# Radiation mapping quadcopter

**Who needs it and why**
- Civil protection and nuclear site teams map gamma radiation where walking is slow or unsafe.
- They need a four-rotor drone that carries a detector, travels in a car and is ready within minutes.

**Business**
- 10,000 a year, beside our other survey aircraft.
- Works cost: 3,500 euros at most, without the detector.
- We cast, mould, stamp, machine, weld and populate boards. Regular suppliers cover composites, forgings, extrusions, rubber, sintered and printed parts, cells and optics.

**Flight**
- Take-off mass: 9 kg at most.
- Payload: 1.77 kg under the belly, detector and its mounting included, plus 0.93 kg at the nose.
- Hover with the detector alone: 0.7 h at 750 W.
- Peak lift: at least 1.7 times the weight at 9 kg.
- Obstacle sensing on all six sides.

**Size and handling**
- Width over turning rotors: 1.4 m at most.
- Packed, with the detector on: 520 x 520 x 480 mm at most.
- Unpacked, packed and recharged without tools, in gloves; 5,000 packings.
- The electronics stay powered during a battery change.

**Environment**
- IP45; air from -10 to 50 °C.
- Landings on rough ground: twice the full weight on one side, or the full weight on one corner.

**Must mate with**
- Gamma detector: 51 x 51 mm crystal at the front of a can 54 mm across and 146 mm long; 0.65 kg, 12 V.
- Its analyser: 24 V, 2 W, serial data, coaxial sockets.
- Our nose cameras: 40 mm twist-lock connector, 24 V, 4 A.
- Cable of the belly payload: USB-C shell, 24 V, 4 A.
- Our chargers: 52.8 V at full charge.

---

## What 9 kg asks of each rotor

At 9 kg each rotor lifts 9 x 9.81 / 4 = 22 N. I set the peak at 44 N a rotor, which is 2.0 times the weight. That peak sizes the arms.

Landing sizes the legs. Twice the weight on one skid is 177 N, and the full weight on one foot is 88 N.

## Rotor size comes from hover time

With the detector alone I budget 7.5 kg, or 18.4 N a rotor. A 532 mm propeller sweeps 0.222 m², so ideal hover power is 4 x 18.4^1.5 / √(2 x 1.225 x 0.222) = 428 W. The 750 W limit then asks for 57% overall efficiency. A 400 mm propeller would pack more easily, but it needs about 1,000 W at the same efficiency. A 600 mm one would overlap its neighbour at the 578 mm spacing along each side.

The front rotors stand 732 mm apart, so the width over turning rotors is 732 + 532 = 1,264 mm.

## Arms that cross when folded

Plug-off arms would pack smallest, but they need four wet, high-current connectors. I fold the arms instead. Folded level, front and rear arms would cross at the same height. The rear hinges are therefore rolled 16°, which drops their rotors about 80 mm as they swing. The rear arms fold first. Their antenna caps stay low, while the front antennas stand in taller horns.

At peak lift a front hinge sees 44 x 0.333 = 14.7 N m at its pin. A loose pin would let the arm rattle, so a sliding sleeve locks the joint. A quarter turn runs its lug up an 8° ramp, seats it on a 10° cone and clamps the arm's root on two flats. The sleeve stays on the arm and needs no tool.

The arm tube is carbon, 24 mm outside with a 1 mm wall. At its inner end the moment is 44 x 0.272 = 12 N m. On a section modulus of 399 mm³ that is 30 MPa.

## Motors hung under the tips

A gearbox would add wear and noise, so each motor drives its propeller directly. Hanging it leaves the top of the tip free for the antennas. The 110 rpm/V winding gives 0.087 N m/A. The rated 0.7 N m takes 8 A and lifts 22 N at 3,000 rpm; the 1.4 N m peak takes 16 A and lifts 44 N at 4,300 rpm. Each motor leans 3.5° about its arm to help yaw.

Two 696 bearings stand 17 mm apart on a hardened 6 mm shaft. I estimate 3.4 N m of bending in fast forward flight, which puts 3.4 / 0.017 = 200 N on each bearing.

A blade weighs about 35 g, centred 117 mm out. At 4,300 rpm it pulls 0.035 x 0.117 x 450² = 0.83 kN. Its pivot is therefore held on both sides, by the hub and by a lower plate.

## A cast pan closed from below

Forks, legs and batteries all meet in one frame. Milling it would strain the cost target at 10,000 a year, and so would milling the 40,000 forks. Frame, forks, arm roots, motor seats and leg sockets are die-cast in magnesium AZ91D, and only their fits, joint faces and holes are machined. With the brackets, the damped plate and the analyser box they weigh about 0.8 kg; in aluminium A380 they would weigh 1.2 kg. Magnesium is less stiff, 45 GPa against 71, so the frame's twist and the arms' sway are to be tested. It also corrodes where wet steel or carbon touches it, so these castings are passivated after machining and then painted, with fits, threads and glued faces masked from the paint. The glue must part them from the carbon tubes, round key and peg too. Motor bases, bells and propeller hubs stay in A380: magnesium creeps near hot windings, and the hubs hold the blades. Casting asks for draft and even walls, 1.8 mm in the frame.

An open pan is weak in twist. The belly cover, in PA6-GF30, closes it with eight screws on steel limiters. Tower, tray, nose and cap carry less and are moulded in PC-ABS.

## Legs and a lying detector

Stood upright, the 188 mm detector housing would leave at most 63 mm under a belly 251 mm up. Lying fore and aft, with the analyser box beneath, it leaves about 135 mm. The box sits toward the rear and reaches only 6 mm under the detector's 55 mm crystal end. Two ring pins hold the whole unit.

The legs lean 25.5°. With 177 N on one skid, the 22 x 20 mm carbon strut sees 177 x sin 25.5° x 0.243 = 18.5 N m. On 331 mm³ that is 56 MPa. At the frame the moment is 177 x 0.139 = 24.6 N m, which pulls the two lower screws, 23 mm below the flange's top edge, with 1.07 kN. Two 10 x 2 mm aluminium straps tie the frame's sides together there. If they took all of it, the net section would see 535 / 13.6 = 39 MPa.

## Two packs

One large pack would be simpler, but changing it would shut the aircraft down. Two twelve-cell packs slide in from the rear, each behind its own switch and ideal diode. One turning bar locks both. A long press of the power button closes any switch that is open and leaves a closed one alone, so waking a fresh pack can't cut off the running one. Three short presses open both. A pack drawn out of the running aircraft opens its own switch after ten seconds without current or data, so it goes back in dead. Together they hold 2 x 5.935 Ah x about 46 V = 546 Wh.

## Bought parts, boards and cables

We buy cells, stators, magnet rings, bearings, carbon tubes, cameras, radios and the detector. Six sensor bars, each with two cameras and an infrared ranger, look to the six sides. The power board fuses each arm at 15 A.

Power, data and antenna leads run inside the arm tubes. The hinge pin stands 5 mm off the arm's axis so that they pass beside the knuckle. The slack of the power and data leads lies in waves inside the tube. One outside cable joins the payload port to the analyser, and two coaxial leads join the analyser to the detector.

## Keeping rain out

Foam gaskets squeezed by 30 to 37% seal the body's seams, and each lens has an O-ring. The processor's fan needs vents, so these carry mesh, and the nose drains through two slots in its floor.

## Assembly and service

1. Fit forks, tower, spine and power board to the frame.
2. Build each arm complete, wired while its tube is open, then pin it in.
3. Fit the straps, tray, flight board and nose, then the cap and belly cover.
4. Add the nose mount, detector, legs, packs, lock and propellers.

Each propeller comes off with two screws. The flight board lies under the top cap. The power board is slower to reach: the detector, the nose mount's damped plate and rear bracket, the belly cover and the two straps come off first.

## Check against the brief

- **Take-off mass, 9 kg with full payload:** missed on present figures. The 7.5 kg budget, 1.2 kg of it for the detector and its mounting, gives 9.0 kg with no margin, but my sum of the parts is nearer 7.6 kg, which gives 9.1 kg. At least 0.1 kg must still come off, and with it whatever the longer blades, longer arms and stronger stators below add; where has to be worked out. The model below has none of this list's changes yet; all must be made before release.
- **Payload, 1.77 and 0.93 kg:** either can be used in full, but both together must stay about 0.1 kg lower until the airframe loses that weight.
- **Hover, 0.7 h at 750 W:** missed on present figures. 546 / 750 = 0.73 h to empty, but at its rating each shaft takes 0.7 x 314 = 220 W for 22 N. At 7.6 kg the four take 880 x (7.6 / 9)^1.5 = 683 W, which leaves only 67 W for motor losses and electronics. At 7.5 kg they take 670 W, which is still tight. Longer blades, on longer arms that part the rotors mainly fore and aft, must bring the whole electrical power below 750 W, with charge left for landing; their lengths, the width and the packed size have to be worked out.
- **Peak lift, 1.7 times:** 2.0 on a full pack with the present blades; to be tested late in the discharge. Hover at 9 kg already uses the motors' whole continuous rating, so wind draws on the peak, and longer blades take more torque for the same lift. An overheated motor would drop the aircraft, so the stators need a higher continuous rating, worked out together with the peak for those blades and for wind at 50 °C; this adds weight.
- **Sensing on six sides:** a sensor bar faces each side; how much of the lower one's view the detector and a nose camera hide is to be tested.
- **Width, 1.4 m:** met with the present blades and arms, 1.26 m.
- **Packed size, 520 x 520 x 480 mm:** met with the present blades and arms, about 465 mm across the blades, 425 mm long and 423 mm high.
- **No tools, in gloves:** no step needs a tool; gloves, and whether it is ready within minutes, to be tested.
- **5,000 packings:** to be tested. The antenna leads bend on a radius of only 5.3 to 6.7 mm at the hinges. That is 5 to 6 times their 1.13 mm diameter, where repeated bending usually asks for about ten, so they need a wider bend or a coax made for flexing.
- **Power during a battery change:** the second pack supplies it; switching on the fresh pack without a break is to be tested.
- **IP45:** to be tested. The nose drains narrow to 0.6 to 0.9 mm and must be kept clear. Corrosion of the magnesium round its steel screws, hinge pins and carbon tubes is to be tested too.
- **-10 to 50 °C:** to be tested. The packs have heaters. Motors and speed controllers warm the magnesium motor seats, so whether the motor screws stay tight there is to be tested in hot air. I estimate the 24 V converters at 148 °C against a limit of 150 °C, with both outlets at 4 A in 50 °C air. A thermal pad must lead their heat into the cast deck, which is open over the board's front; the pad's place and the new temperature have to be worked out.
- **Landings:** the straps are met: three times their 39 MPa, at the edges of the holes, stays under the 193 MPa yield strength of 5052-H32. With the full weight on one foot the skid sees 88 x 0.138 = 12.1 N m on 215 mm³, 56 MPa like the strut; both have to be set against the supplier's strength for these tubes. The complete leg is to be tested.
- **Detector, analyser, camera, USB-C and charger interfaces:** met in size and voltage, with room for the 54 x 146 mm can, a 40 mm twist-lock, a USB-C shell, 24 V at both outlets and packs of 52.8 V at full charge; 4 A from both outlets at 50 °C awaits the heat test above.
- **Works cost, 3,500 euros:** not costed. Casting, moulding and stock tube serve it, but bought parts and our own work have to be priced and summed before release.

design.py (build123d, millimetres) builds the pieces and their assembly, and ends with product, the parts list, where each made piece names the folder of its shop programs. Its other words: bodies: what moves as one, the first standing still; joins: how the copies of a body hold; joints: a tree, each at 0 in the pose drawn; stops: copies that meet at the end of a range; followers: pushed along until they touch; order: each copy with the way it comes from, and how far; show: about six seconds of the product at work; carries: the load of its use; yearly: how many are made in a year; spec: the ratings, loads, sizes and flows of such a product; drives: what moves each axis; tools: tool points with their payload; balances: it walks, flies, swims or balances; harnesses: wires and cables with their ends, holds and runs, cut to length. Part 1 of 4:

FILE: design.py
"""Radiation mapping quadcopter: folding airframe with hanging motors, two batteries and a gamma detector under the belly."""

import math

from build123d import *


SIDES = (1, -1)
CUT, KEEP = Mode.SUBTRACT, Mode.INTERSECT
DRAFT, DIE_DRAFT, FINE_DRAFT = (math.tan(math.radians(a)) for a in (1, 1.5, 0.6))
WALL = 1.8  # of the mouldings
CAST_WALL = 1.8
GLUE, TAPER_GLUE = 0.15, 0.12  # bond lines round tubes and spigots: even, and at the tight end of a drafted seat
GASKET_T, GASKET_GAP, CAP_GASKET_T, CAP_GAP = 1, 0.7, 1.5, 0.95  # foam, squeezed by 30 to 37%
PITCH = {2: 0.4, 2.5: 0.45, 3: 0.5, 4: 0.7}
PILOT = {2.2: 1.7, 2.9: 2.3}  # cored holes for thread-forming screws


def both(*spots):
    """Each spot and its mirror image across the middle."""
    return [(s * p[0], *p[1:]) for p in spots for s in SIDES]


def whole(half):
    """A symmetric outline from its right half."""
    return [*half, *((-p[0], *p[1:]) for p in half[::-1] if p[0])]


def oblong(u0, u1, v0, v1):
    return [(u0, v0), (u1, v0), (u1, v1), (u0, v1)]


def polar(r, angle):
    return r * math.cos(math.radians(angle)), r * math.sin(math.radians(angle))


def point(place, *p):
    return [round(v, 4) for v in (place * Pos(*p)).position]


def way(place, *d):
    return [round(v, 6) for v in ((place * Pos(*d)).position - place.position).normalized()]


# ---- Layout: x to the right, y forward. Body pieces have their origin in the middle of the deck.
DECK_Z = 292
FRAME_H = 34
ARM_Z = DECK_Z - FRAME_H / 2
BODY = Pos(0, 0, DECK_Z)
CANT = 3.5  # each motor leans about its arm, for yaw
ARMS = ("front right", "front left", "rear right", "rear left")
FRONT_ARM = dict(x=366, y=288, angle=28, length=353, roll=0)
REAR_ARM = dict(x=318, y=-288, angle=-33, length=317, roll=16)  # the rolled hinge dips it under the front arm
PROP_ANGLES = (122, -52, 41, -57)  # from x


def arm_places(arm, side):
    """The frame's stub, the fork (its y is the way of the fold) and the tip on the rotor's axis; x runs outward."""
    level = Pos(side * arm["x"], arm["y"], ARM_Z) * Rot(Z=90 - side * (90 - arm["angle"]))
    fold = -side * math.copysign(1, arm["y"])
    stub = level * Pos(-arm["length"], 0, 0)
    return stub, stub * Rot(X=90 - fold * (90 + arm["roll"])), level * Rot(X=-fold * CANT)


STUBS, FORKS, TIPS = zip(*(arm_places(arm, s) for arm in (FRONT_ARM, REAR_ARM) for s in SIDES))
HEADINGS = [90 - s * (90 - arm["angle"]) for arm in (FRONT_ARM, REAR_ARM) for s in SIDES]
ROTORS = [tip * Rot(Z=angle - heading) for tip, angle, heading in zip(TIPS, PROP_ANGLES, HEADINGS)]

# ---- Arm hinge, along x from the stub's face
ARM_D, TUBE_WALL = 24, 1
FORK_W, FORK_R, FORK_BOX, FORK_END = 31, 7, 27, 60
SPIGOT_D, SPIGOT_BORE, SPIGOT_L = 26, 20, 16
FORK_SCREW_X, FORK_SCREW_Z = -8, 15.6
PIN = (20, 5)
PIN_D, PIN_L = 4, 34
KNUCKLE_R, KNUCKLE_Z = 4.5, 11.3
HINGE_WASHER_D, HINGE_WASHER_T, WASHER_SEAT_Z = 14, 2, 13  # squeezed by 15%, the pair holds a folded arm with 2.5 N m
BUNG_T, BUNG_HOLES, BUNG_SLIT = 4, [(0, 5.6), (6, 1.8)], 0.6  # slit grommets in fork and tube: height and size of the holes for harness and antenna lead
LOCK_PLAY = 0.3  # wherever sleeve, fork and root need not touch
CRADLE_R, CRADLE_PADS = ARM_D / 2 + LOCK_PLAY, (135, 225)  # the root lies on two flats, as in a V
FOLD = 102
FOLD_STOP_X = PIN[0] - (ARM_D / 2 - PIN[1]) / math.sin(math.radians(FOLD)) + (FORK_W / 2 - PIN[1]) / math.tan(math.radians(FOLD))
SLEEVE_X, SLEEVE_L, SLEEVE_D, SLEEVE_FLUTES = 42, 42, 39.4, 10
SLEEVE_RIB_X, SLEEVE_RIB_D, FORK_FLANGE_D = 48, 42, 36
SLEEVE_TWIST, SLEEVE_SLIDE = 90, 19
# The sleeve stops on the fork's cone. Turned, its lug rides a ramp that draws it onto the cone and clamps the root in the cradle.
# The ramp locks itself, and takes up 1 mm either way for scatter and wear
CONE_D, CONE_END, CONE = 33.6, SLEEVE_X + 6, math.tan(math.radians(10))
RAMP_X, RAMP, RAMP_END = 52, math.tan(math.radians(8)), 7
LUG_X, LUG_R, LUG_ANGLES = 49.5, 14, (185, 225)  # about x, from y
HEEL_END, HEEL_W, HEEL_ANGLES = SLEEVE_X + 12, 2.8, (328, 352)  # two ribs that press on the root
COLLAR_X, COLLAR_END, ROOT_END = HEEL_END + SLEEVE_SLIDE, 81, 107
DRAG_RING_X, DRAG_GROOVE_R = 76, 13.6  # the ring is greased and squeezed by 8%
KEY_W, KEY_L = 3, 3  # on the root, in a notch of the tube

# ---- Arm tip, from where the rotor's axis crosses the tube's
TUBE_END, TUBE_BUNG_X = -2, -20
PEG_X, PEG_D = -27, 4  # on the motor seat, in a hole of the tube: with the root's key it sets the cant
CLAMP_X, CLAMP_W, CLAMP_TOP = -38, 32, 15
TIP_GASKET_T, CLAMP_GAP = 1.1, 0.8  # silicone, squeezed by 27% between seat and cover
CLAMP_SCREWS = [(x, s * 14.8) for x in (-24, -6) for s in SIDES]
CLAMP_SEAT, LIMITER_D, LIMITER_BORE, LIMITER_FLANGE = 5, 3.6, 2.7, 0.5  # the screws tighten on steel limiters, not on the nylon
SEAT_Z, SEAT_FLOOR = -25, 3
SEAM = [(10, 0), (20.5, SEAT_Z)]
POST_PLAN = [(2.5, -16.5), (21.5, -16.5), (29.5, -8.5), (29.5, 8.5), (21.5, 16.5), (2.5, 16.5)]
POST_TOP = 30
TIP_WALL = 2.1
HORN_ROWS = [(27, 5.5, 22.5, 28.5, 7.5, 14), (86, 11, 23.5, 27.5, 5.5, 9.5)]  # z; x of back, shoulder and face; half widths of face and body
LAMP_X, LAMP_Z, LAMP_W, LAMP_H = 28.5, 1, 12, 34
CAP_X, CAP_D, CAP_TOP_D, CAP_H, CAP_FLOOR = 19, 53, 43, 39, 2
CAP_SCREWS, ANTENNA_SEAT = [(9.5, s * 8) for s in SIDES], 5
COAX_X = 12
DIPOLE_X, DIPOLE_Z, DIPOLE_W, DIPOLE_H = 19, 34, 10, 49
ESC_X, ESC_W, ESC_Z, ESC_T = SEAM[1][0], 22, (-22, 26.5), 1.2
ESC_SCREWS = both((7, -18))
PHASE_X, PHASE_HOLE, ESC_PHASE_Z = 13.8, 6.4, -8.5  # the bushed hole and the pads for the stator's leads
COOLER, COOLER_GAP, GAP_PAD_T = (-10.5, 10.5, -14.5, -3), 0.8, 1  # the seat's wall behind the six transistors
PHASE_WINDOW = oblong(-7.6, 7.6, ESC_PHASE_Z - 2.4, ESC_PHASE_Z + 2.2)

# ---- Motor and propeller, in the tip's heights
MOTOR_D = 67
MOTOR_SCREWS = [polar(15, a) for a in (30, -30, 150, -150)]
BASE_Z, BASE_BOSS_Z, BASE_END = -28.5, -31, -47
BEARING = (6, 15, 5)  # 696
SHAFT_D = BEARING[0] + 0.004  # k5, hardened and ground
BEARING_Z = (SEAT_Z - BEARING[2], BASE_END)
PRELOAD_GAP = 0.6  # both outer rings slide in their seats, and a wave spring lifts the upper one
PRELOAD_Z = BEARING_Z[0] - PRELOAD_GAP
BEARING_RELIEF_D = BEARING[1] + 1  # in the motor seat, which leaves the upper outer ring free to rise
STATOR_D, STATOR_BORE, STATOR_Z, TEETH, POLES = 60, 20, (-43, -34), 24, 28
RING_Z, RING_BORE = (-45, -29), 64.4
BELL_STEP, BELL_RIM, BELL_END, BELL_VENTS = -48, -50, -54, 6
SHAFT_Z, CLIP_Z, CLIP_D, CLIP_T, CLIP_PLAY = (-57, -22.5), SEAT_Z, 5, 0.7, 0.05
HUB_Z, HUB_R, PIVOT_X, PIVOT_HOLE, PLATE_HOLE = -61, 9, 20, 5.2, 3.1
SPACER_D, SPACER_L, BLADE_SPACER_L, SPACER_SEAT = 5, 8, 9, 1.5  # lock bar and blades turn on steel spacers that their screws clamp; the blades' stand in seats of the hub
HUB_SCREWS, HUB_SEAT = both((7, 0)), HUB_Z + 2.8  # their heads are sunk, clear of the folding blades
HUB_RIB = whole([(11.5, -7, 20), (PIVOT_X + 4.5, -4), (PIVOT_X + 4.5, 4), (11.5, 7, 20)])  # carries the blades' bending from both pivots to the bell
SHIM_T, WAVE_GAP, PLATE_T = 0.5, 0.5, 2
BLADE_ROOT_R, ROOT_T = 10, BLADE_SPACER_L - SPACER_SEAT - 2 * SHIM_T - WAVE_GAP
BLADE_Z = HUB_Z - SHIM_T - ROOT_T / 2
PLATE_Z = HUB_Z + SPACER_SEAT - BLADE_SPACER_L - PLATE_T
BLADE_EDGE = 0.9
BLADE_CONE = math.tan(math.radians(2.3))  # the blade rises outward, so that its spin takes the lift's moment off the neck
# from the pivot, chord, thickness, twist, y of the leading edge and its height over the cone
BLADE_ROWS = [(2, 19, 5.6, 0, 9.5, -0.1), (8, 21, 5.7, 0, 10.2, -0.3), (16, 26, 5.6, 6, 11.6, 0.2), (28, 39, 5.3, 18, 15, 2.8), (46, 55, 4.8, 22, 19, 5.8), (72, 54, 4.4, 20, 20, 5.4),
              (110, 47, 3.6, 17, 18, 4), (158, 38, 2.8, 13, 15, 2.4), (202, 30, 2.1, 10, 12, 1.4), (230, 24, 1.8, 9, 9, 0.8), (246, 12, 1.4, 9, 0, -0.2)]
BLADE_SWING = (-120, 130)  # until it meets the hub plate or the hub
BLADES = [[rotor * Rot(Z=a) * Pos(PIVOT_X, 0, 0) for a in (0, 180)] for rotor in ROTORS]
PIVOTS = [p for pair in BLADES for p in pair]

# ---- Centre frame and belly
FRAME_X, FRAME_WIDEST, FRAME_REAR, FRAME_FRONT, STUB_W = 56, 66, -125, 131, 35
STUB_PLACES = [BODY.inverse() * s for s in STUBS]
SOCKET_PLACES = [BODY.inverse() * f * Rot(X=0 if way(f, 0, 0, 1)[2] > 0 else 180) for f in FORKS]
FRAME_PLAN = whole([(31, FRAME_REAR, 8), *(point(STUB_PLACES[2], 1.5, -s * STUB_W / 2, 0)[:2] for s in SIDES), (FRAME_X, -96), (FRAME_X, 58), (FRAME_WIDEST, 70), (FRAME_WIDEST, 99),
                    *(point(STUB_PLACES[0], 1.5, -s * STUB_W / 2, 0)[:2] for s in SIDES), (32, FRAME_FRONT, 8)])
BELLY_PLAN = whole([(30, FRAME_REAR), (FRAME_X, -97), (FRAME_X, 58), (FRAME_WIDEST, 70), (FRAME_WIDEST, 98), (32, FRAME_FRONT)])
BAY_PLAN = whole([(28, FRAME_REAR + 2), (FRAME_X - WALL, -84), (FRAME_X - WALL, 59), (FRAME_WIDEST - 2, 71), (FRAME_WIDEST - 2, 94), (49, 94), (30.3, FRAME_FRONT - WALL)])
BELLY_Z = -41
BELLY_SCREWS = both((51.5, -76), (51.5, 32), (14, -120.5), (27, 126.5))
BELLY_SEAT = -36
BELLY_LIMITER_D, BELLY_LIMITER_BORE = 4, 2.8  # the cover closes the frame against twist, so its screws tighten on steel
DECK_WINDOW, DECK_SEAL = oblong(-36, 36, 50, 79), oblong(-38, 38, 48, 81)
# battery guides, off the packs' middles so that a pack enters only the right way up; their rear ends are ramped and pointed
RAIL_X, RAIL_Y, RAIL_RAMP, RAIL_W, RAIL_H = -8, -98, 18, 4, 5.5
POWER_BOARD, POWER_Z, BOARD_T, BOARD_R = (-38, 38, -40, 76), -7, 1.6, 2
POWER_SCREWS = both((33, -12), (33, 42))
RADIO_Y, RECEIVER_Y, MODULE, MODULE_SCREW_X = 110, -98, (24, 22, 7), 15.5
MODULE_SCREWS = both((MODULE_SCREW_X, RADIO_Y), (MODULE_SCREW_X, RECEIVER_Y))
ACCESSORY_POINTS = both((20, -66), (20, -30))  # M3
DOWN_BAR_Y, DOWN_BEACON_Y, GIMBAL_GROMMET = 96, -86, (0, 116)

# ---- Legs, along their axis from the skid
LEG_X, LEG_Y, LEG_LEAN = 195, -2, 25.5
STRUT_D, STRUT_Z, SKID_D, SKID_L = 22, (12, 243), 18, 320
FOOT_D, FOOT_L, FOOT_DEPTH = 27, 26, 21
TEE_L, TEE_H = 44, 37
PLUG_FLANGE, PLUG_L, PLUG_D, PLUG_FLAT = 3, 28, 20, 8.5
WEDGE_W, WEDGE_H, WEDGE, PLUG_GAP = 6, 3, math.tan(math.radians(15)), 0.4  # the collar draws two wedges home before the flange meets the socket
MOUTH_Z = STRUT_Z[1] + PLUG_FLANGE
LEG_THREAD, LEG_PITCH, LEG_THREAD_L, COLLAR_TOP = 27, 1.5, 15, 13
LEGS = [Pos(0, LEG_Y, FOOT_D / 2) * Rot(Z=a) * Pos(LEG_X, 0, 0) * Rot(Y=-LEG_LEAN) for a in (0, 180)]
MOUTHS = [leg * Pos(0, 0, MOUTH_Z) for leg in LEGS]
LEG_PADS = [Pos(0, LEG_Y, ARM_Z) * Rot(Z=a) * Pos(FRAME_X - DIE_DRAFT * FRAME_H / 2, 0, 0) * Rot(Y=-math.degrees(math.atan(DIE_DRAFT))) for a in (0, 180)]
LEG_SCREWS, LEG_FLANGE = both((18.5, 8), (18.5, -9)), 5
STRAP, STRAP_SCREW_X, STRAP_HOLE, STRAP_Z = (102, 10, 2), 45.5, 3.2, 2 - FRAME_H  # two straps across the bay take the legs' spread on landing
STRAP_Y = [LEG_Y + y for y, _ in LEG_SCREWS[:2]]
STRAP_SCREWS = both(*((STRAP_SCREW_X, y) for y in STRAP_Y))

# ---- Tower, spine, batteries and lock
TOWER_H, NECK_X, NECK_Y, WING_Y, SEAM_Y, BODY_X = 93, 48, 36, 70, 86, 67.5
TOWER_PLAN = whole([(NECK_X, NECK_Y), (NECK_X, WING_Y), (BODY_X, WING_Y), (BODY_X, SEAM_Y, 1)])
TOWER_TOP, TOWER_WINDOW = TOWER_H - GASKET_GAP, oblong(5 - NECK_X, NECK_X - 5, NECK_Y + 5, SEAM_Y - 5)  # under its gasket
TOWER_SCREWS = both((40, 44), (55, 78))
VIDEO_HOLE = (-8, 9)  # x and z, in the tower's front
PACK, PACK_WALL = (62, 154, 86), 1.5
PACK_X, PACK_Y, PACK_Z = 37.5, -44, TOWER_H / 2
PACK_PLAN = [(-PACK[0] / 2, -PACK[1] / 2), (PACK[0] / 2 - 3, -PACK[1] / 2), (PACK[0] / 2, 3 - PACK[1] / 2), (PACK[0] / 2, PACK[1] / 2 - 12), (PACK[0] / 2 - 5, PACK[1] / 2), (-PACK[0] / 2, PACK[1] / 2)]
PACKS = [BODY * Pos(0, PACK_Y, PACK_Z) * Rot(Y=a) * Pos(PACK_X, 0, 0) for a in (0, 180)]
GROOVE_Z = PACK_Z - RAIL_H
HOME_Y = PACK_Y + PACK[1] / 2 - 0.35  # the stops for the packs' fronts
CELLS_Y, CELLS, CELL_T, CELL_H, CELL_PAD_T = (-72, 54), 12, 4.4, 75, 3  # the pouches stand on edge, and swell into foam at both sides
CONTACT_X, CONTACT_W, CONTACT_H, CONTACT_SCREW_X = -13, 22, 10, 15
CONTACT_BLADES = (-8, -4, 0, 4, 8)
CONTACT_FOOT, CONTACT_LIP = 0.8, 3.1  # a gasket of 30 Shore A is stretched on each plug: its foot lies on the tower, and the pack's socket squeezes its lip
CONTACT_Y = NECK_Y + WALL + FINE_DRAFT * (TOWER_H - PACK_Z)
CONTACTS = [BODY * Pos(0, CONTACT_Y, PACK_Z) * Rot(Y=a) * Pos(PACK_X + CONTACT_X, 0, 0) for a in (0, 180)]
GAUGE_X, GAUGE_W = 7, 10
SPINE_W, SPINE_Y = 12, (-114, NECK_Y - 0.5)
SPINE_SCREWS = [(0, y) for y in (-92, -44, 22)]
LOCK_PLATE, LOCK_SCREW_Z = (10, 8, 62), 23
SPINE_END_H, SPINE_SLOTS = 15.3, (3.6, 6.8, 10)  # the plate lies flush between the spine's two ends; the lower one has three slots
LOCK = BODY * Pos(0, SPINE_Y[0] - LOCK_PLATE[1], PACK_Z) * Rot(X=90)
LOCK_L, LOCK_HUB_D, LOCK_DEPTH, LOCK_TRACK_R, LOCK_PEG_R, LOCK_TURN = 50, 12.6, 13, 22, 5.2, 90
STOP_D, STOP_L, STOP_H = 3, 12, 4
PLUNGER_D, PLUNGER_L, BALL_D, BALL_TRAVEL = 4, 9, 2.5, 0.8

# ---- Nose, top tray and cap
NOSE_Y, NOSE_X, CHEEK_Y, TRAY_X, TRAY_REAR, TRAY_TOP, CROWN = 133, 33, 100, 63.5, -129, 115, 125
NOSE_PLAN = [(BODY_X - 0.4, CHEEK_Y), (NOSE_X, NOSE_Y)]
TRAY_SIDE = [(32, TRAY_REAR, 6), (TRAY_X, -109, 8), (TRAY_X, 64), (BODY_X, WING_Y + 1)]
TRAY_PLAN = whole([*TRAY_SIDE, (BODY_X, SEAM_Y, 1)])
CAP_PLAN = whole([*TRAY_SIDE, *NOSE_PLAN])
CAP_WINDOW = whole([(31.4, TRAY_REAR + 2), (TRAY_X - 2, -107.9, 6), (TRAY_X - 2, 64.5), (BODY_X - 2, 71.5), (BODY_X - 2.4, 99.1), (32.2, NOSE_Y - 2)])  # in the cap's gasket
CROWN_PLAN = whole([(24, -96, 6), (35, -88, 8), (35, 60), (35.5, 68), (35, 88), (30, 100)])
NOSE_SCREWS = [(x, SEAM_Y + 9, z) for x, z in both((40, 38))] + [(x, SEAM_Y, z) for x, z in both((62.5, 99))]
NOSE_SEAT, NOSE_RIM, NOSE_LIP, NOSE_GASKET_T, NOSE_GAP = 4.5, 3.2, 1, 3, 1.9  # a lip hides the foam along the nose's seam
DRAIN_X, DRAIN_END, BAFFLE_NOTCH = (61, 64.5), 99, 3  # water from the vents passes a notch in the baffle, and leaves by two slots over the deck's chamfer
BAFFLE_T, BAFFLE_FOOT = 2, 2.3
CAMERA_D, RANGER_D, WINDOW_T = 11, 10, 1.5
WINDOW_BORE = RANGER_D + 0.2
LENS_PLAY, LENS_CORD, LENS_SEAL = 0.2, 1, 1.2  # an O-ring in each barrel, so far behind its rim, is squeezed by 20%
# The upper and lower cameras' rings enter greased, over a rounded lead-in to ISO 3601-2 in a collar inside the wall
LENS_LAND, LENS_LEAD, LENS_CONE, LENS_COLLAR_D = 2.2, 1.5, math.tan(math.radians(18)), 13.6
TRAY_LEAD, TRAY_LEAD_ANGLE, TRAY_LAND_W = 2, 14, 15  # the tray's lead-ins are undercuts, back-chamfered through its bores
TRAY_MOUTH_R = (CAMERA_D + LENS_PLAY) / 2 + TRAY_LEAD * math.tan(math.radians(TRAY_LEAD_ANGLE))
EYE_Z, FRONT_EYE_X, FRONT_EYE_Y, FRONT_BAR_Y = 99, 50, 126, 104
FRONT_RANGERS = [(-17.5, EYE_Z + s * 6) for s in SIDES]
FRONT_BAR_SCREWS = both((38, EYE_Z))
PILOT_X, PILOT_D, PILOT_Y = 11, 22, 123
PILOT_SCREWS = [(PILOT_X + s * 14, EYE_Z - 13) for s in SIDES]
BAR_Z, BAR_FOOT_Z, RANGER_X = 105, 99, 6.2
TRAY_BARS = [dict(at=Pos(0, -108, BAR_Z), eye=49.5, reach=17, wall=21, foot=22),  # each looks along its own -y
             *(dict(at=Pos(s * 55, -4, BAR_Z) * Rot(Z=s * 90), eye=58, reach=9, wall=8.5, foot=48) for s in SIDES)]
TRAY_WINDOW = oblong(-20, 20, 54, 80)
FLIGHT_BOARD, FLIGHT_Z = (-27, 27, -76, 20), 99
LINK_X, PORT_SOCKET_Y, PEG_SETBACK = -4.8, -14, 4.6  # Micro-Fit headers and their pegs
FLIGHT_SCREWS = both((23, -72), (23, -2))
IMU_AT, IMU_W, IMU_PAD, IMU_PAD_HOLE = (-34, 62), 22, 3, 10
CAP_FIXINGS, CAP_SEAT = both((50, 77), (56, -82)), 116
UP_BAR_Y, UP_BEACON_Y, SHORT_EYE_X, SHORT_SCREW_X, SHORT_REACH = -74, -17, 27, 16.5, 8
BEACON_D = 14
PORT, PORT_Z = (47, -58), 124
SWITCH, SWITCH_D, BUTTON_D, BUTTON_TRAVEL = (-PORT[0], PORT[1]), 9.4, 7.6, 0.6
INLETS, OUTLETS, OUTLET_Y, OUTLET_PITCH = (2, 29, 112, 120), 7, (88, 96), 8
VENT_MESH, MESH_T = oblong(-31, 31, -6, 6), 0.3
CORE_Y, CORE_Z, CORE = SEAM_Y + 6, 42, (56, 6, 44)  # vision processor
CORE_SCREWS = both((24.5, CORE_Z - 17), (24.5, CORE_Z + 17))
SINK_BASE, SINK_H, FAN_W, FAN_T, FAN_PITCH = 2.5, 12, 40, 10, 32
SINK = BODY * Pos(0, CORE_Y + CORE[1], CORE_Z)
FAN = SINK * Pos(0, SINK_H, 0) * Rot(X=-90)
FAN_SCREWS = [(s * FAN_PITCH / 2, s * FAN_PITCH / 2) for s in SIDES]

# ---- Nose mount, from the top of its damped plate
MOUNT = Pos(0, 130, 226)
MOUNT_T, DAMPER_GAP, DAMPER_NECK, DAMPER_LEAN = 3, 10, 7, 45
DAMPERS = [(65, 59, -16), (55, -56, -15)]
BRACKET_SCREWS = both((17.5, 54))  # x, z
CROSS_BAR, CROSS_BAR_Z = whole([(45, 33), (48, 37.5)]), 15.5
BRIDGE_SCREWS = both((22, DAMPERS[1][1]))
GIMBAL_D, GIMBAL_L = 40, 39
GIMBAL_SCREWS = [polar(14, a) for a in (0, 90, 180, 270)]

# ---- Detector, from its axis
POD = Pos(0, 0, 198.5)
POD_D, POD_WALL, POD_Y, POD_CAP_D, POD_REAR, POD_FRONT = 65, 1.5, (-117, 46), 74, -138, 50
POD_RIBS, EAR_X, EAR_Y, EAR_T = 18, 44, -120, 3
HANGER_Y, HANGER_T, HANGER_PIN_Z, HANGER_FOOT_X = (-61, -23), 12, 44, 22
POD_TOP = DECK_Z + BELLY_Z - POD.position.Z
CHANNEL, CHANNEL_Y = (76, 14, 2.5), (-74, -10)
BOX, BOX_Y, BOX_TOP, BOX_LID = (90, 62, 24), -42, -36, 2
BOX_SCREWS, LID_HOLE = both((40.5, 26.5), (40.5, -26.5)), 2.9
ANALYSER_SCREWS = both((34, -6))
SMA_X, SMA_Z, ANALYSER_Z = 18.5, -10, -6
CASE = POD * Pos(0, BOX_Y, BOX_TOP)
DETECTOR_D, DETECTOR_Y, CUSHION_L = 54, (-108, 38), 24
LEAD_D, LEAD_Z = 2.5, 2


# ---- Features. Each works on the piece being built. Across the axis x lie (y, z), across y (x, z), across z (x, y).
def across(axis, level):
    return {"x": Plane.YZ.offset(level), "y": Plane.XZ.offset(-level), "z": Plane.XY.offset(level)}[axis]


def outline(points, inset=0.0, r=0.0):
    """A sketch outline moved in by inset, with corners of radius r or of a point's third number."""
    corners = [Vector(p[0], p[1]) for p in points]
    hand = math.copysign(1, sum(a.cross(b).Z for a, b in zip(corners, corners[1:] + corners[:1])))
    arcs = []
    for k, (p, corner) in enumerate(zip(points, corners)):
        u, v = (corner - corners[k - 1]).normalized(), (corners[(k + 1) % len(corners)] - corner).normalized()
        turn = hand * math.atan2(u.cross(v).Z, u.dot(v))
        corner = corner + Vector(0, 0, hand).cross(u + v) * (inset / (1 + u.dot(v)))
        radius = p[2] if len(p) > 2 else r
        radius = radius and max(radius - math.copysign(1, turn) * inset, 0.5)
        run = radius * abs(math.tan(turn / 2))
        arcs.append((corner - u * run, corner + (v - u).normalized() * (radius / math.cos(turn / 2) - radius), corner + v * run) if radius else (corner,))
    edges = []
    for arc, following in zip(arcs, arcs[1:] + arcs[:1]):
        edges += [Edge.make_three_point_arc(*arc)] if len(arc) > 1 else []
        edges.append(Edge.make_line(arc[-1], following[0]))
    return Wire(edges)


def lofted(sections, r=0.0, axis="z", mode=Mode.ADD):
    """A ruled loft through sections (level, outline, inset)."""
    add(Solid.make_loft([across(axis, level) * outline(points, inset, r) for level, points, inset in sections], ruled=True), mode=mode)


def stepped(points, levels, r=0.0, axis="z", mode=Mode.ADD):
    """One outline through levels (level, inset): draft and chamfers."""
    lofted([(level, points, inset) for level, inset in levels], r, axis, mode)


def pad(points, start, end, draft=0.0, r=0.0, axis="z", mode=Mode.ADD):
    """An extrusion that narrows by its draft from start to end."""
    stepped(points, [(start, 0), (end, draft * abs(end - start))], r, axis, mode)


def revolved(profile):
    return Solid.revolve(Plane.XZ * Face(outline(profile)), 360, Axis.Z)


def turned(profile, spots=((0, 0),), axis="z", mode=Mode.ADD):
    """A revolved profile (radius, level) at each spot."""
    lay = {"x": Rot(Y=90), "y": Rot(X=-90), "z": Rot()}[axis]
    solid = revolved(profile)
    add([Pos(across(axis, 0).from_local_coords(tuple(spot))) * lay * solid for spot in spots], mode=mode)


def pegs(spots, d, start, end, draft=0.0, axis="z", mode=Mode.ADD):
    """Bosses or holes, d across at start, that narrow by their draft."""
    turned([(0, start), (d / 2, start), (d / 2 - draft * abs(end - start), end), (0, end)], spots, axis, mode)


def disc(d, start, end, draft=0.0, axis="z", mode=Mode.ADD):
    pegs([(0, 0)], d, start, end, draft, axis, mode)


def sector(profile, angles, mode=Mode.ADD):
    """A profile (x, radius) revolved about x between two angles from y."""
    add(Rot(X=angles[0]) * Solid.revolve(Face(outline(profile)), angles[1] - angles[0], Axis.X), mode=mode)


def tapped(at, along, m, depth, through=False):
    return dict(at=list(at), along=list(along), d=round(m - PITCH[m], 2), depth=depth + (0.2 if through else 2 * PITCH[m]), tap=m, tap_depth=depth)


def plain(at, along, d, depth, **more):
    return dict(at=list(at), along=list(along), d=d, depth=depth, **more)


def drilled(blank, holes):
    """The blank with its drilled, reamed, countersunk and tapped holes."""
    cuts = []
    for h in holes:
        r, depth = h.get("ream", h["d"]) / 2, h["depth"]
        mouth = [(h["tap"] / 2, -0.5), (h["tap"] / 2, h["tap_depth"]), (r, h["tap_depth"])] if "tap" in h else [(r, -0.5)]
        if "countersink" in h:
            mouth = [(h["countersink"] / 2 + 0.5, -0.5), (r, h["countersink"] / 2 - r)]
        cuts.append(Plane(tuple(h["at"]), z_dir=tuple(h["along"])) * revolved([(0, -0.5), *mouth, (r, depth), (0, depth + 0.6 * r)]))
    with BuildPart() as piece:
        add(blank)
        add(cuts, mode=CUT)
    return piece.part


UP, DOWN = (0, 0, 1), (0, 0, -1)


# ---- Arms
def lock_radius(x):
    """The sleeve's bore: the cone at its mouth, and draft beyond."""
    return CONE_D / 2 - CONE * (min(x, CONE_END) - SLEEVE_X) - FINE_DRAFT * max(x - CONE_END, 0)


def root_radius(x):
    """The root tapers as the sleeve's heel does."""
    return ARM_D / 2 - FINE_DRAFT * max(x - SLEEVE_X, 0)


def lug_track(play=0.0, mode=Mode.ADD):
    """The way of the sleeve's lug: wide at its mouth, and narrowed by the ramp."""
    track = [(CONE_END + 0.5, -20), (RAMP_X + 20 * RAMP, -20), (RAMP_X - RAMP_END * RAMP, RAMP_END), (CONE_END + 0.5, RAMP_END)]
    stepped(track, [(1, play + DIE_DRAFT), (-20, play - 20 * DIE_DRAFT)], axis="y", mode=mode)


def square(width):
    return oblong(-width / 2, width / 2, -width / 2, width / 2)


FORK_HOLES = [plain((*PIN, PIN_L / 2), DOWN, 3.8, PIN_L + 2, ream=PIN_D - 0.02),
              *(tapped((FORK_SCREW_X, 0, s * SPIGOT_D / 2), (0, 0, -s), 3, 5, through=True) for s in SIDES)]


def fork_casting():
    half, lean, spigot = FORK_W / 2, DIE_DRAFT * FORK_W / 4, SPIGOT_D / 2 - GLUE
    flange, shell, boss = SLEEVE_X - 1, lock_radius(FORK_END) - LOCK_PLAY, PIN_L / 2 + 0.03
    section = whole([(0, -half - lean, 0), (half, lean - half), (half, half - lean), (0, half + lean, 0)])
    with BuildPart() as fork:
        stepped(section, [(0, 0), (FORK_BOX, 0), (FORK_BOX + 3, 3)], FORK_R, "x")
        turned([(0, FORK_BOX - 3), (14.6, FORK_BOX - 3), (14.9, flange - 2.6), (FORK_FLANGE_D / 2, flange - 2.2), (FORK_FLANGE_D / 2, flange - 0.1),
                *((lock_radius(x) - 0.01, x) for x in (flange, CONE_END)), (shell, CONE_END + 1), (shell, FORK_END - 1), (14.4, FORK_END), (0, FORK_END + 1)], axis="x")
        pad([(PIN[0] - 5, 0), (PIN[0] - 4.8, -4, 3), (PIN[0] + 4.8, -4, 3), (PIN[0] + 5, 0), (PIN[0] + 4.7, 9.5, 4.2), (PIN[0] - 4.7, 9.5, 4.2)], -20, 20)  # bosses for the pin
        pad(whole([(0, -boss), (20, 20 * DRAFT - boss), (20, boss - 20 * DRAFT), (0, boss)]), -1, FORK_END + 2, axis="x", mode=KEEP)
        pad([(0, 0), (20 * FINE_DRAFT, 20), (-1, 20), (-1, -20), (20 * FINE_DRAFT, -20)], -20, 20, mode=CUT)
        turned([(0, -SPIGOT_L), (spigot - 0.5, -SPIGOT_L), (spigot, 1 - SPIGOT_L), (spigot, 1), (0, 1)], axis="x")
        # the arm's root lies in the cradle, and swings out between the cheeks
        pad([(FORK_BOX + 9, 0), (FORK_END + 5, 0), (FORK_END + 5, 20), (FORK_BOX - 1, 20)], -20, 20, mode=CUT)
        with BuildPart(mode=CUT):
            with BuildSketch(Plane.YZ):
                with BuildLine():
                    ThreePointArc((0, CRADLE_R), (-CRADLE_R, 0), (0, -CRADLE_R))
                    Polyline((0, -CRADLE_R), (20, -CRADLE_R - 20 * DIE_DRAFT), (20, CRADLE_R + 20 * DIE_DRAFT), (0, CRADLE_R))
                make_face()
            extrude(amount=FORK_END + 5)
            pad([(FOLD_STOP_X + 35 * DIE_DRAFT, half - 35), (80, half - 35), (80, half + 5), (FOLD_STOP_X - 5 * DIE_DRAFT, half + 5)], -20, 20, mode=KEEP)
        fork_bore(CUT)
        with Locations(*(Rot(X=angle) for angle in CRADLE_PADS)):
            pad(oblong(ARM_D / 2 + 0.01, CRADLE_R + 0.5, -3, 3), SLEEVE_X, FORK_END - 2, -FINE_DRAFT, axis="x")
        with BuildPart(mode=CUT):  # seats for the friction washers
            r = HINGE_WASHER_D / 2 + 0.2
            pad([(PIN[0] - r + 0.15, PIN[1] - r, r - 0.3), (PIN[0] + r - 0.15, PIN[1] - r, r - 0.3), (PIN[0] + r + 0.4, 20), (PIN[0] - r - 0.4, 20)], -14, 14)
            pad([(y, s * (WASHER_SEAT_Z + FINE_DRAFT * (y - PIN[1]))) for y, s in ((-5, -1), (21, -1), (21, 1), (-5, 1))], 0, FORK_END, axis="x", mode=KEEP)
        with BuildPart(mode=CUT):
            lug_track()
            disc(2 * (LUG_R - LOCK_PLAY), 0, FORK_END, axis="x", mode=CUT)
    return fork.part


def fork_bore(mode=Mode.ADD):
    disc(SPIGOT_BORE, -SPIGOT_L - 1, FOLD_STOP_X + 2, DIE_DRAFT, "x", mode)


def make_arm_fork():
    return drilled(fork_casting(), FORK_HOLES)


FLARE = (105, 255)
COLLAR_R = lock_radius(SLEEVE_X + SLEEVE_L) - LOCK_PLAY
ROOT_HOLES = [plain((*PIN, KNUCKLE_Z), DOWN, 3.8, 2 * KNUCKLE_Z + 2, ream=PIN_D + 0.03)]


def root_bore(mode=Mode.ADD):
    disc(18.6, ROOT_END + 1, PIN[0] - 0.01, FINE_DRAFT, "x", mode)


def root_flare(mode=Mode.ADD):
    """A bell mouth beside the knuckle, over which the harness bends."""
    sector([(PIN[0] - 0.2, 7.5), (PIN[0] - 0.2, 10.9), (PIN[0] + 4, 9.4), (PIN[0] + 12, 8.3), (PIN[0] + 12, 8)], FLARE, mode)


def tube_key(play, top, mode=Mode.ADD):
    pad(oblong(COLLAR_END - 2, COLLAR_END + KEY_L + 6 * play, -KEY_W / 2 - play, KEY_W / 2 + play), 10, top, r=1.4, axis="y", mode=mode)


def root_casting():
    spigot, r, ear = ARM_D / 2 - TUBE_WALL - GLUE, HINGE_WASHER_D / 2, KNUCKLE_Z - 2.2
    land = [(COLLAR_R, x) for x in (COLLAR_X + 0.6, DRAG_RING_X - 1.4, DRAG_RING_X + 1.4, COLLAR_END - 0.5)]
    with BuildPart() as root:
        # ears that bear on the friction washers, chamfered to slip in between them
        turned([(0, -KNUCKLE_Z), (r - 0.6, -KNUCKLE_Z), (r + 0.5, 0.6 - KNUCKLE_Z), (r + 0.7, 0), (r + 0.5, KNUCKLE_Z - 0.6), (r - 0.6, KNUCKLE_Z), (0, KNUCKLE_Z)], [PIN])
        pad([(9.2, -12), (20, -12), (20, 12), (9.2, 12), (9.45, 0)], 0, FORK_END, axis="x", mode=CUT)
        pad(oblong(-15, 15, -ear, ear), PIN[0], 0, -DIE_DRAFT, axis="x", mode=CUT)
        turned([(0, PIN[0]), (ARM_D / 2, PIN[0]), (ARM_D / 2, SLEEVE_X), (root_radius(COLLAR_X), COLLAR_X), (14.6, COLLAR_X + 0.1),
                *land[:2], (DRAG_GROOVE_R, DRAG_RING_X - 1.3), (DRAG_GROOVE_R, DRAG_RING_X + 1.3), *land[2:],
                (ARM_D / 2 + 0.5, COLLAR_END), (spigot, COLLAR_END), (spigot, ROOT_END - 1), (spigot - 0.4, ROOT_END), (0, ROOT_END)], axis="x")
        tube_key(0, ARM_D / 2 - 0.1)
        root_bore(CUT)
        root_flare(CUT)
        pegs([PIN], 2 * KNUCKLE_R, -KNUCKLE_Z, KNUCKLE_Z)
        for s in SIDES:
            pad([(PIN[0] - 9, s * KNUCKLE_Z), (PIN[0] + 8, s * KNUCKLE_Z), (PIN[0] + 11, s * 14), (PIN[0] - 9, s * 14)], -15, 15, axis="y", mode=CUT)
    return root.part


def make_arm_root():
    return drilled(root_casting(), ROOT_HOLES)


SLEEVE_LUGS = [(LUG_X + 1, LUG_R, LUG_ANGLES), *((HEEL_END, root_radius(HEEL_END), (a - 7, a + 7)) for a in HEEL_ANGLES)]


def lug_relief(start, inside, angles, mode=Mode.ADD):
    """A widening groove behind a lug of the sleeve, which lets its core draw."""
    rows, middle, bore = [], sum(angles) / 2, lock_radius(CONE_END)
    for x, r0, r1, spread in ((start, inside - 0.3, bore + 0.05, 0.5), (SLEEVE_X + SLEEVE_L + 1, inside - 3, bore + 0.45, 3)):
        half = angles[1] - middle + spread
        crest = (*polar(r1 / math.cos(math.radians(half)), middle), r1 - 1)
        rows.append((x, [polar(r0, middle - half), polar(r1, middle - half), crest, polar(r1, middle + half), polar(r0, middle + half)], 0))
    with BuildPart() as relief:
        lofted(rows, axis="x")
        lug_track(0.01, CUT)
    add(relief.part, mode=mode)


def make_lock_sleeve():
    x0, x1, r, rib = SLEEVE_X, SLEEVE_X + SLEEVE_L, SLEEVE_D / 2, SLEEVE_RIB_X
    with BuildPart() as sleeve:
        turned([*((lock_radius(x), x) for x in (x1, CONE_END, x0)), (r - 1, x0), (r - 0.3, rib - 1.5), (SLEEVE_RIB_D / 2 - DRAFT, rib - 1), (SLEEVE_RIB_D / 2, rib), (SLEEVE_RIB_D / 2 - DRAFT, rib + 1),
                (r, rib + 1.5), (r - 0.7, x1 - 8), (17.8, x1 - 5), (17.5, x1, 0.8)], axis="x")
        with Locations(*(Rot(X=360 * k / SLEEVE_FLUTES) for k in range(SLEEVE_FLUTES))):
            pad([(r - 1.2, -2), (r + 1, -3.6), (r + 1, 3.6), (r - 1.2, 2)], rib + 3, x1 - 5.2, -FINE_DRAFT, axis="x", mode=CUT)
        with Locations(*(Rot(X=a) for a in HEEL_ANGLES)):
            pad(oblong(root_radius(HEEL_END), 17.4, -HEEL_W / 2, HEEL_W / 2), HEEL_END, x0, FINE_DRAFT, axis="x")
        with BuildPart():
            sector(oblong(LUG_X, FORK_END, LUG_R, 17.2), LUG_ANGLES)
            lug_track(0.01, KEEP)
        for lug in SLEEVE_LUGS:
            lug_relief(*lug, CUT)
    return sleeve.part


def carbon_tube(d, start, end, axis="z"):
    with BuildPart() as tube:
        turned(oblong(d / 2 - TUBE_WALL, d / 2, start, end), axis=axis)
    return tube.part


def arm_tube(arm):
    """Origin: the tip. It has a notch for the right arm's key and one for the left's."""
    with BuildPart() as tube:
        add(carbon_tube(ARM_D, COLLAR_END - arm["length"], TUBE_END, "x"))
        pegs([(PEG_X, 0)], PEG_D, 0, -ARM_D, mode=CUT)
        with Locations(*(tip.inverse() * fork for _, fork, tip in (arm_places(arm, s) for s in SIDES))):
            tube_key(0.05, ARM_D, CUT)
    return tube.part


def make_front_arm_tube():
    return arm_tube(FRONT_ARM)


def make_rear_arm_tube():
    return arm_tube(REAR_ARM)


FORK_BUNG_D, TUBE_BUNG_D = SPIGOT_BORE + 0.6, ARM_D - 2 * TUBE_WALL + 0.8


def bung(d):
    with BuildPart() as part:
        turned([(0, 0), (d / 2 - 0.6, 0), (d / 2, 1), (d / 2, BUNG_T - 1), (d / 2 - 0.6, BUNG_T), (0, BUNG_T)])
        pad(oblong(-BUNG_SLIT / 2, BUNG_SLIT / 2, 0, d), 0, BUNG_T, mode=CUT)  # closes as the grommet is pressed in
        for level, size in BUNG_HOLES:
            pegs([(0, level)], size, 0, BUNG_T, mode=CUT)
    return part.part


def make_fork_grommet():
    return bung(FORK_BUNG_D)


def make_tube_grommet():
    return bung(TUBE_BUNG_D)


def tube_bed(bond=0.0):
    """The bore round the tube, with a shoulder for its end."""
    turned([(0, CLAMP_X - 2), (ARM_D / 2 + bond, CLAMP_X - 2), (ARM_D / 2 + bond, TUBE_END), (ARM_D / 2 - 1.5, TUBE_END + 0.3), (ARM_D / 2 - 1.5, TUBE_END + 1.5),
            (ARM_D / 2 + 1.2, TUBE_END + 2), (ARM_D / 2 + 1.2, 7), (0, 7)], axis="x", mode=CUT)


SEAT_HOLES = [*(tapped((x, y, 0), DOWN, 2.5, 8) for x, y in CLAMP_SCREWS), *(tapped((ESC_X, y, z), (-1, 0, 0), 2, 4.5, through=True) for y, z in ESC_SCREWS)]


def phase_window(mode=Mode.ADD):
    pad(PHASE_WINDOW, ESC_X - 4, ESC_X + 1, -DIE_DRAFT, 1.5, "x", mode)


def seat_casting():
    floor, half = SEAT_Z + SEAT_FLOOR, CLAMP_W / 2
    with BuildPart() as seat:
        pad([(CLAMP_X + 5, 0), (CLAMP_X + 6, -CLAMP_TOP), (-29, -CLAMP_TOP), (-21, SEAT_Z), SEAM[1], SEAM[0]], -20, 20, axis="y")
        disc(29, CLAMP_X - 1, CLAMP_X + 8, axis="x")
        stepped(oblong(CLAMP_X, 30, -half, half), [(0, 0), (SEAT_Z + 2, 0.6), (SEAT_Z, 2)], mode=KEEP)
        turned([(0, 0), (3.4, 0), (3.1, -12.5, 2.5), (0, -12.5)], CLAMP_SCREWS)
        tube_bed(TAPER_GLUE)
        turned([(0, -13), (PEG_D / 2 - 0.02, -13), (PEG_D / 2 - 0.07, -11), (PEG_D / 2 - 0.5, -10.3), (0, -10.3)], [(PEG_X, 0)])
        for x0, x1 in ((-20, -9), (-3, 30)):
            pad(oblong(x0, x1, 2.4 - half, half - 2.4), 1, floor, DIE_DRAFT, 2, mode=CUT)
        pad(oblong(ESC_X - 3.4, ESC_X + 0.07, *COOLER[:2]), SEAT_Z, COOLER[3], FINE_DRAFT)  # carries and cools the speed controller
        pad(oblong(ESC_X - COOLER_GAP + 0.06, 30, -12, 12), COOLER[2], 0, -FINE_DRAFT, mode=CUT)
        phase_window(CUT)
        disc(BEARING_RELIEF_D, SEAT_Z, floor + 0.4, 2 * DIE_DRAFT, mode=CUT)
        pegs(MOTOR_SCREWS, 3.4, SEAT_Z, floor + 0.1, -DIE_DRAFT, mode=CUT)
        pegs([(PHASE_X, 0)], PHASE_HOLE, SEAT_Z, floor + 0.1, -DIE_DRAFT, mode=CUT)
    return seat.part


def make_motor_seat():
    return drilled(seat_casting(), SEAT_HOLES)


def make_gap_pad():
    return flat_gasket(oblong(*COOLER), 1, PHASE_WINDOW, 1.5, GAP_PAD_T)


def under_seam(lift, width, mode=Mode.ADD):
    """All that lies under the cover's seam, which runs along the seat and on over the motor's base."""
    stepped([(-90, 0), (-90, -70), (90, -70), (90, SEAT_Z), *SEAM[::-1]], [(-width, -lift), (width, -lift)], axis="y", mode=mode)


def make_tip_gasket():
    outside = [(CLAMP_X, 14.3), (CLAMP_X + 7, 14.3), (CLAMP_X + 8, 15.8), (SEAM[0][0], 15.8), (21, 16.2, 3), (29.2, 8.3, 3)]
    inside = [(27.1, 7.4, 1), (20.5, 13.4, 1), (TUBE_END + 2, 13.4), (TUBE_END, ARM_D / 2), (CLAMP_X, ARM_D / 2)]
    with BuildPart() as gasket:
        pad([*inside, *outside, *((p[0], -p[1], *p[2:]) for p in (inside + outside)[::-1])], SEAT_Z - 1, 2)
        pegs([(x, math.copysign(15.2, y)) for x, y in CLAMP_SCREWS], 6, -1, 2)
        pegs(CLAMP_SCREWS, LIMITER_D, -1, 2, mode=CUT)
        under_seam(CLAMP_GAP, 20, KEEP)
        under_seam(CLAMP_GAP - TIP_GASKET_T, 21, CUT)
    return gasket.part


def tip_tower(horn, wall=0.0, mode=Mode.ADD):
    """The upright part of a tip's cover; with a wall, the room in it."""
    foot = SEAT_Z + CLAMP_GAP
    rows = [(z, POST_PLAN, wall + DRAFT * (z - foot)) for z in (foot - wall, CLAMP_TOP + 1 if horn else POST_TOP - wall)]
    for z, back, shoulder, face, narrow, wide in HORN_ROWS if horn else ():
        rows.append((z - wall * (z == HORN_ROWS[-1][0]), [(back, -wide), (shoulder, -wide), (face, -narrow), (face, narrow), (shoulder, wide), (back, wide)], wall))
    lofted(rows, 3.5, mode=mode)


def lamp_window(mode=Mode.ADD):
    lens = oblong(-LAMP_W / 2, LAMP_W / 2, LAMP_Z - LAMP_H / 2, LAMP_Z + LAMP_H / 2)
    stepped(lens, [(LAMP_X, -0.2), (LAMP_X + 3, -0.3)], 2, "x", mode)
    stepped(lens, [(LAMP_X - 3, 1.5), (LAMP_X + 1, 1.4)], 2, "x", mode)

def tip_cover(horn):
    half, ear, hole = CLAMP_W / 2, CLAMP_SEAT - LIMITER_FLANGE, LIMITER_D / 2 - 0.02
    with BuildPart() as cover:
        stepped(whole([(half, -4), (half - 0.3, 7.5), (8.5, CLAMP_TOP)]), [(CLAMP_X + 5, 1.5), (CLAMP_X + 7, 0), (6, 0)], 2, "x")
        turned([(0, CLAMP_X - 1), (14, CLAMP_X), (14.5, CLAMP_X + 0.6), (14.5, CLAMP_X + 8), (0, CLAMP_X + 8)], axis="x")
        tip_tower(horn)
        pegs(CLAMP_SCREWS, 6.8, 0, ear, DRAFT)
        under_seam(CLAMP_GAP, 20, CUT)
        tip_tower(horn, TIP_WALL, CUT)
        tube_bed()
        turned([(0, 0), (hole, 0), (hole, ear), (2.6, ear), (2.8, CLAMP_TOP + 1), (0, CLAMP_TOP + 1)], CLAMP_SCREWS, mode=CUT)
        lamp_window(CUT)
        if horn:  # a rib to which the dipole is bonded
            pad(oblong(DIPOLE_X - 1.6, DIPOLE_X, -8.6, 8.6), HORN_ROWS[-1][0] - 1, HORN_ROWS[-1][0] - 10, FINE_DRAFT)
        else:
            pegs(CAP_SCREWS, 2.5, POST_TOP - 3, POST_TOP + 1, mode=CUT)
            pegs([(COAX_X, 0)], 8, POST_TOP - 3, POST_TOP + 1, mode=CUT)
    return cover.part


def make_horn_cover():
    return tip_cover(horn=True)


def make_post_cover():
    return tip_cover(horn=False)


def make_lamp_lens():
    shape = oblong(-LAMP_W / 2, LAMP_W / 2, -LAMP_H / 2, LAMP_H / 2)
    with BuildPart() as lens:
        stepped(shape, [(0, 0), (1.6, 0.05), (2.6, 1.2)], 2)
        stepped(shape, [(0, 1.55), (-0.8, 1.6)], 2)
        turned([(0, 0.6), (1, 0.4), (2.4, -0.9), (0, -0.9)], [(0, 6 * k) for k in range(-2, 3)], mode=CUT)  # dimples spread the light
    return lens.part


def make_antenna_base():
    r, screws = CAP_D / 2, [(x - CAP_X, y) for x, y in CAP_SCREWS]
    with BuildPart() as base:
        turned([(0, 0), (r - 1.5, 0), (r, CAP_FLOOR - 0.6), (r, CAP_FLOOR), (r - 1.7, CAP_FLOOR), (r - 2, CAP_FLOOR + 2), (r - 3, CAP_FLOOR + 2), (r - 3.1, CAP_FLOOR),
                (18, CAP_FLOOR), (17.9, ANTENNA_SEAT), (16.7, ANTENNA_SEAT), (16.6, CAP_FLOOR), (0, CAP_FLOOR)])
        pegs(screws, 4.8, 1, ANTENNA_SEAT, DRAFT)
        pegs(screws, PILOT[2.2], 0, ANTENNA_SEAT, mode=CUT)
        pegs([(COAX_X - CAP_X, 0)], 8, -1, 3, mode=CUT)
    return base.part


def make_antenna_cap():
    with BuildPart() as cap:
        turned([(CAP_D / 2, CAP_FLOOR), (CAP_TOP_D / 2, CAP_H, 4), (0, CAP_H), (0, CAP_H - 1.5), (CAP_TOP_D / 2 - 1.3, CAP_H - 1.5, 2.5), (CAP_D / 2 - 1.5, CAP_FLOOR)])
    return cap.part


def make_satellite_antenna():
    with BuildPart() as antenna:
        turned([(0, 0), (19, 0), (19, 1.6), (15, 1.6), (13, 30), (0, 30)])
    return antenna.part


def make_radio_antenna():
    with BuildPart() as antenna:
        pad(oblong(0, 0.8, -DIPOLE_W / 2, DIPOLE_W / 2), 0, DIPOLE_H)
    return antenna.part


def bare_board(shape, screws, hole, thickness, socket_pegs=()):
    with BuildPart() as board:
        pad(shape, 0, thickness, r=BOARD_R)
        pegs(screws, hole, -1, thickness + 1, mode=CUT)
        if socket_pegs:
            pegs(socket_pegs, 3, -1, thickness + 1, mode=CUT)
    return board.part


def make_speed_controller():
    return bare_board(oblong(-ESC_W / 2, ESC_W / 2, *ESC_Z), ESC_SCREWS, 2.2, ESC_T)


# ---- Motors and propellers
BASE_HOLES = [tapped((x, y, SEAT_Z), DOWN, 3, SEAT_Z - BASE_BOSS_Z + 1, through=True) for x, y in MOTOR_SCREWS]
BASE_SHOULDER_R, BEARING_SEAT_D, STATOR_SEAT_D = BEARING[1] / 2 - 1, BEARING[1] + 0.006, STATOR_BORE - 0.04  # bearing seats H6


def lead_slot(mode=Mode.ADD):
    pad(oblong(PHASE_X - 2.4, PHASE_X + 2.8, -3.9, 3.9), BASE_BOSS_Z - 0.5, SEAT_Z + 0.1, -DIE_DRAFT, 1.2, mode=mode)


def make_motor_base(stock=0.0):
    """With stock: the casting, before its seats are turned and its holes tapped."""
    r, tube, seat = MOTOR_D / 2, STATOR_SEAT_D / 2, BEARING_SEAT_D / 2
    with BuildPart() as base:
        turned([(0, SEAT_Z), (r - 3, SEAT_Z), (r - 0.05, SEAT_Z - 1.6), (r, BASE_Z), (r - 1.8, BASE_Z), (r - 3, SEAT_Z - 2), (11.3, SEAT_Z - 2, 0.8), (11, STATOR_Z[1] - stock),
                (tube + 1.8 * stock, STATOR_Z[1] - stock), (tube + stock, BASE_END + 0.5), (tube + stock - 0.5, BASE_END), (0, BASE_END)])
        pegs(MOTOR_SCREWS, 8.4, SEAT_Z - 1, BASE_BOSS_Z, 2 * DIE_DRAFT)
        lead_slot(CUT)
        pegs([polar(24, a + b) for a in (90, 270) for b in (-30, 0, 30)], 8, BASE_Z, SEAT_Z + 0.1, -2 * DIE_DRAFT, mode=CUT)  # cooling
        if stock:
            disc(2 * (seat - stock), BASE_END, BASE_END + BEARING[2] - stock, DIE_DRAFT, mode=CUT)
            disc(2 * (seat - stock), SEAT_Z, PRELOAD_Z + stock, DIE_DRAFT, mode=CUT)
            disc(2 * (BASE_SHOULDER_R - stock), BASE_END + 4, SEAT_Z, DIE_DRAFT, mode=CUT)
        else:
            turned([(0, SEAT_Z), (seat + 0.3, SEAT_Z), (seat, SEAT_Z - 0.3), (seat, PRELOAD_Z), (BASE_SHOULDER_R, PRELOAD_Z), (BASE_SHOULDER_R, BASE_END + BEARING[2]), (seat, BASE_END + BEARING[2]),
                    (seat, BASE_END + 0.3), (seat + 0.3, BASE_END), (0, BASE_END)], mode=CUT)
    return base.part if stock else drilled(base.part, BASE_HOLES)


def make_stator():
    z0, z1 = STATOR_Z
    with BuildPart() as stator:
        turned([(STATOR_BORE / 2, z0), (19.5, z0), (19.5, z1), (17, z1), (17, z0 + 3), (11.2, z0 + 3), (11.2, z1), (STATOR_BORE / 2, z1)])
        with PolarLocations(0, TEETH):
            pad([(19, -1.3), (28.5, -1.3), (28.7, -3), (STATOR_D / 2 - 0.15, -3), (STATOR_D / 2 - 0.15, 3), (28.7, 3), (28.5, 1.3), (19, 1.3)], z0, z1)
    return stator.part


def make_winding():
    z0, z1 = STATOR_Z
    with BuildPart() as coil:
        pad(oblong(-2.4, 2.4, z0 - 1.4, z1 + 1.4), 20, 28, -0.1, 1.5, "x")
        pad(oblong(-1.3, 1.3, z0, z1), 19, 29, axis="x", mode=CUT)
    with BuildPart() as winding:
        turned(oblong(19, 21, z1 + 0.4, z1 + 2))  # the links from coil to coil
        with PolarLocations(0, TEETH):
            add(coil.part)
    return winding.part


def make_magnet_ring():
    with BuildPart() as ring:
        turned(oblong(RING_BORE / 2, MOTOR_D / 2, *RING_Z))
        with PolarLocations(0, POLES):
            pad(oblong(STATOR_D / 2 + 0.4, RING_BORE / 2 + 0.2, -2.8, 2.8), STATOR_Z[0], STATOR_Z[1] + 1)
    return ring.part


BELL_HOLES = [tapped((x, y, BELL_END), UP, 3, 7, through=True) for x, y in HUB_SCREWS]
BELL_SPIGOT_D, BELL_SPIGOT_Z, BELL_BORE = RING_BORE - 0.04, RING_Z[0] + 1.7, BEARING[0] - 0.03


def make_motor_bell(stock=0.0):
    """With stock: the casting, before its spigot is turned and its holes are drilled."""
    r, spigot = MOTOR_D / 2, BELL_SPIGOT_D / 2
    with BuildPart() as bell:
        turned([(0, BELL_END), (13, BELL_END), (r - 1.4, BELL_RIM - 0.6), (r - 0.6, BELL_RIM + 0.2), (r - 0.5, BELL_STEP), (r - 0.1, BELL_STEP), (r, RING_Z[0] + stock),
                (spigot + 1.2 * stock, RING_Z[0] + stock), (spigot + stock, BELL_SPIGOT_Z),
                (spigot - 1.3, BELL_SPIGOT_Z), (spigot - 1.6, BELL_RIM + 1.4, 1), (11.2, BELL_END + 2.4, 1), (11, BASE_END - 1), (4.3, BASE_END - 1), (4.2, BASE_END + stock), (0, BASE_END + stock)])
        with PolarLocations(0, BELL_VENTS, 30):
            pad([(16, -4.5), (27, -10), (27, 10), (16, 4.5)], BELL_END - 1, BELL_RIM + 3, -2 * DIE_DRAFT, 2.5, mode=CUT)
        if stock:
            disc(BELL_BORE - 2 * stock, BASE_END + stock, BELL_END, DIE_DRAFT, mode=CUT)
        else:
            disc(BELL_BORE, BELL_END, BASE_END, mode=CUT)
    return bell.part if stock else drilled(bell.part, BELL_HOLES)


def make_motor_shaft():
    r, (z0, z1) = SHAFT_D / 2, SHAFT_Z
    with BuildPart() as shaft:
        disc(2 * r, z0, z1)
        chamfer(shaft.edges().filter_by(GeomType.CIRCLE), 0.3)
        turned(oblong(CLIP_D / 2, r + 1, CLIP_Z, CLIP_Z + CLIP_T + CLIP_PLAY), mode=CUT)  # groove for DIN 6799 5
    return shaft.part


HUB_HOLES = [tapped((s * PIVOT_X, 0, HUB_Z + SPACER_SEAT), UP, 3, 7, through=True) for s in SIDES]


def hub_casting():
    with BuildPart() as hub:
        pad(oblong(-PIVOT_X - HUB_R, PIVOT_X + HUB_R, -HUB_R, HUB_R), HUB_Z, HUB_Z + 3, 2 * DIE_DRAFT, HUB_R - 0.5)
        pad(HUB_RIB, HUB_Z + 1, BELL_END, 2 * DIE_DRAFT, 4)
        fillet(hub.faces().filter_by(Plane.XY).sort_by(Axis.Z)[1].inner_wires()[0].edges(), 1)
        disc(BEARING[0] + 0.1, SHAFT_Z[0] - 0.3, BELL_END, -DRAFT, mode=CUT)  # pilot on the shaft
        pegs(both((PIVOT_X, 0)), SPACER_D + 0.1, HUB_Z + SPACER_SEAT, HUB_Z, -2 * DIE_DRAFT, mode=CUT)
        pegs(HUB_SCREWS, 3.2, BELL_END, HUB_Z, -DIE_DRAFT, mode=CUT)
        pegs(HUB_SCREWS, 5.8, HUB_SEAT, HUB_Z, -DIE_DRAFT, mode=CUT)
    return hub.part


def make_propeller_hub():
    return drilled(hub_casting(), HUB_HOLES)


HUB_PLATE = oblong(-PIVOT_X - HUB_R, PIVOT_X + HUB_R, -HUB_R, HUB_R)
HUB_WINDOWS = [oblong(2, 13, -5, 5), oblong(-13, -2, -5, 5)]


def make_hub_plate():
    with BuildPart() as plate:
        pad(HUB_PLATE, 0, PLATE_T, r=HUB_R - 0.5)
        for window in HUB_WINDOWS:
            pad(window, 0, PLATE_T, r=2, mode=CUT)
        pegs(both((PIVOT_X, 0)), PLATE_HOLE, 0, PLATE_T, mode=CUT)
    return plate.part
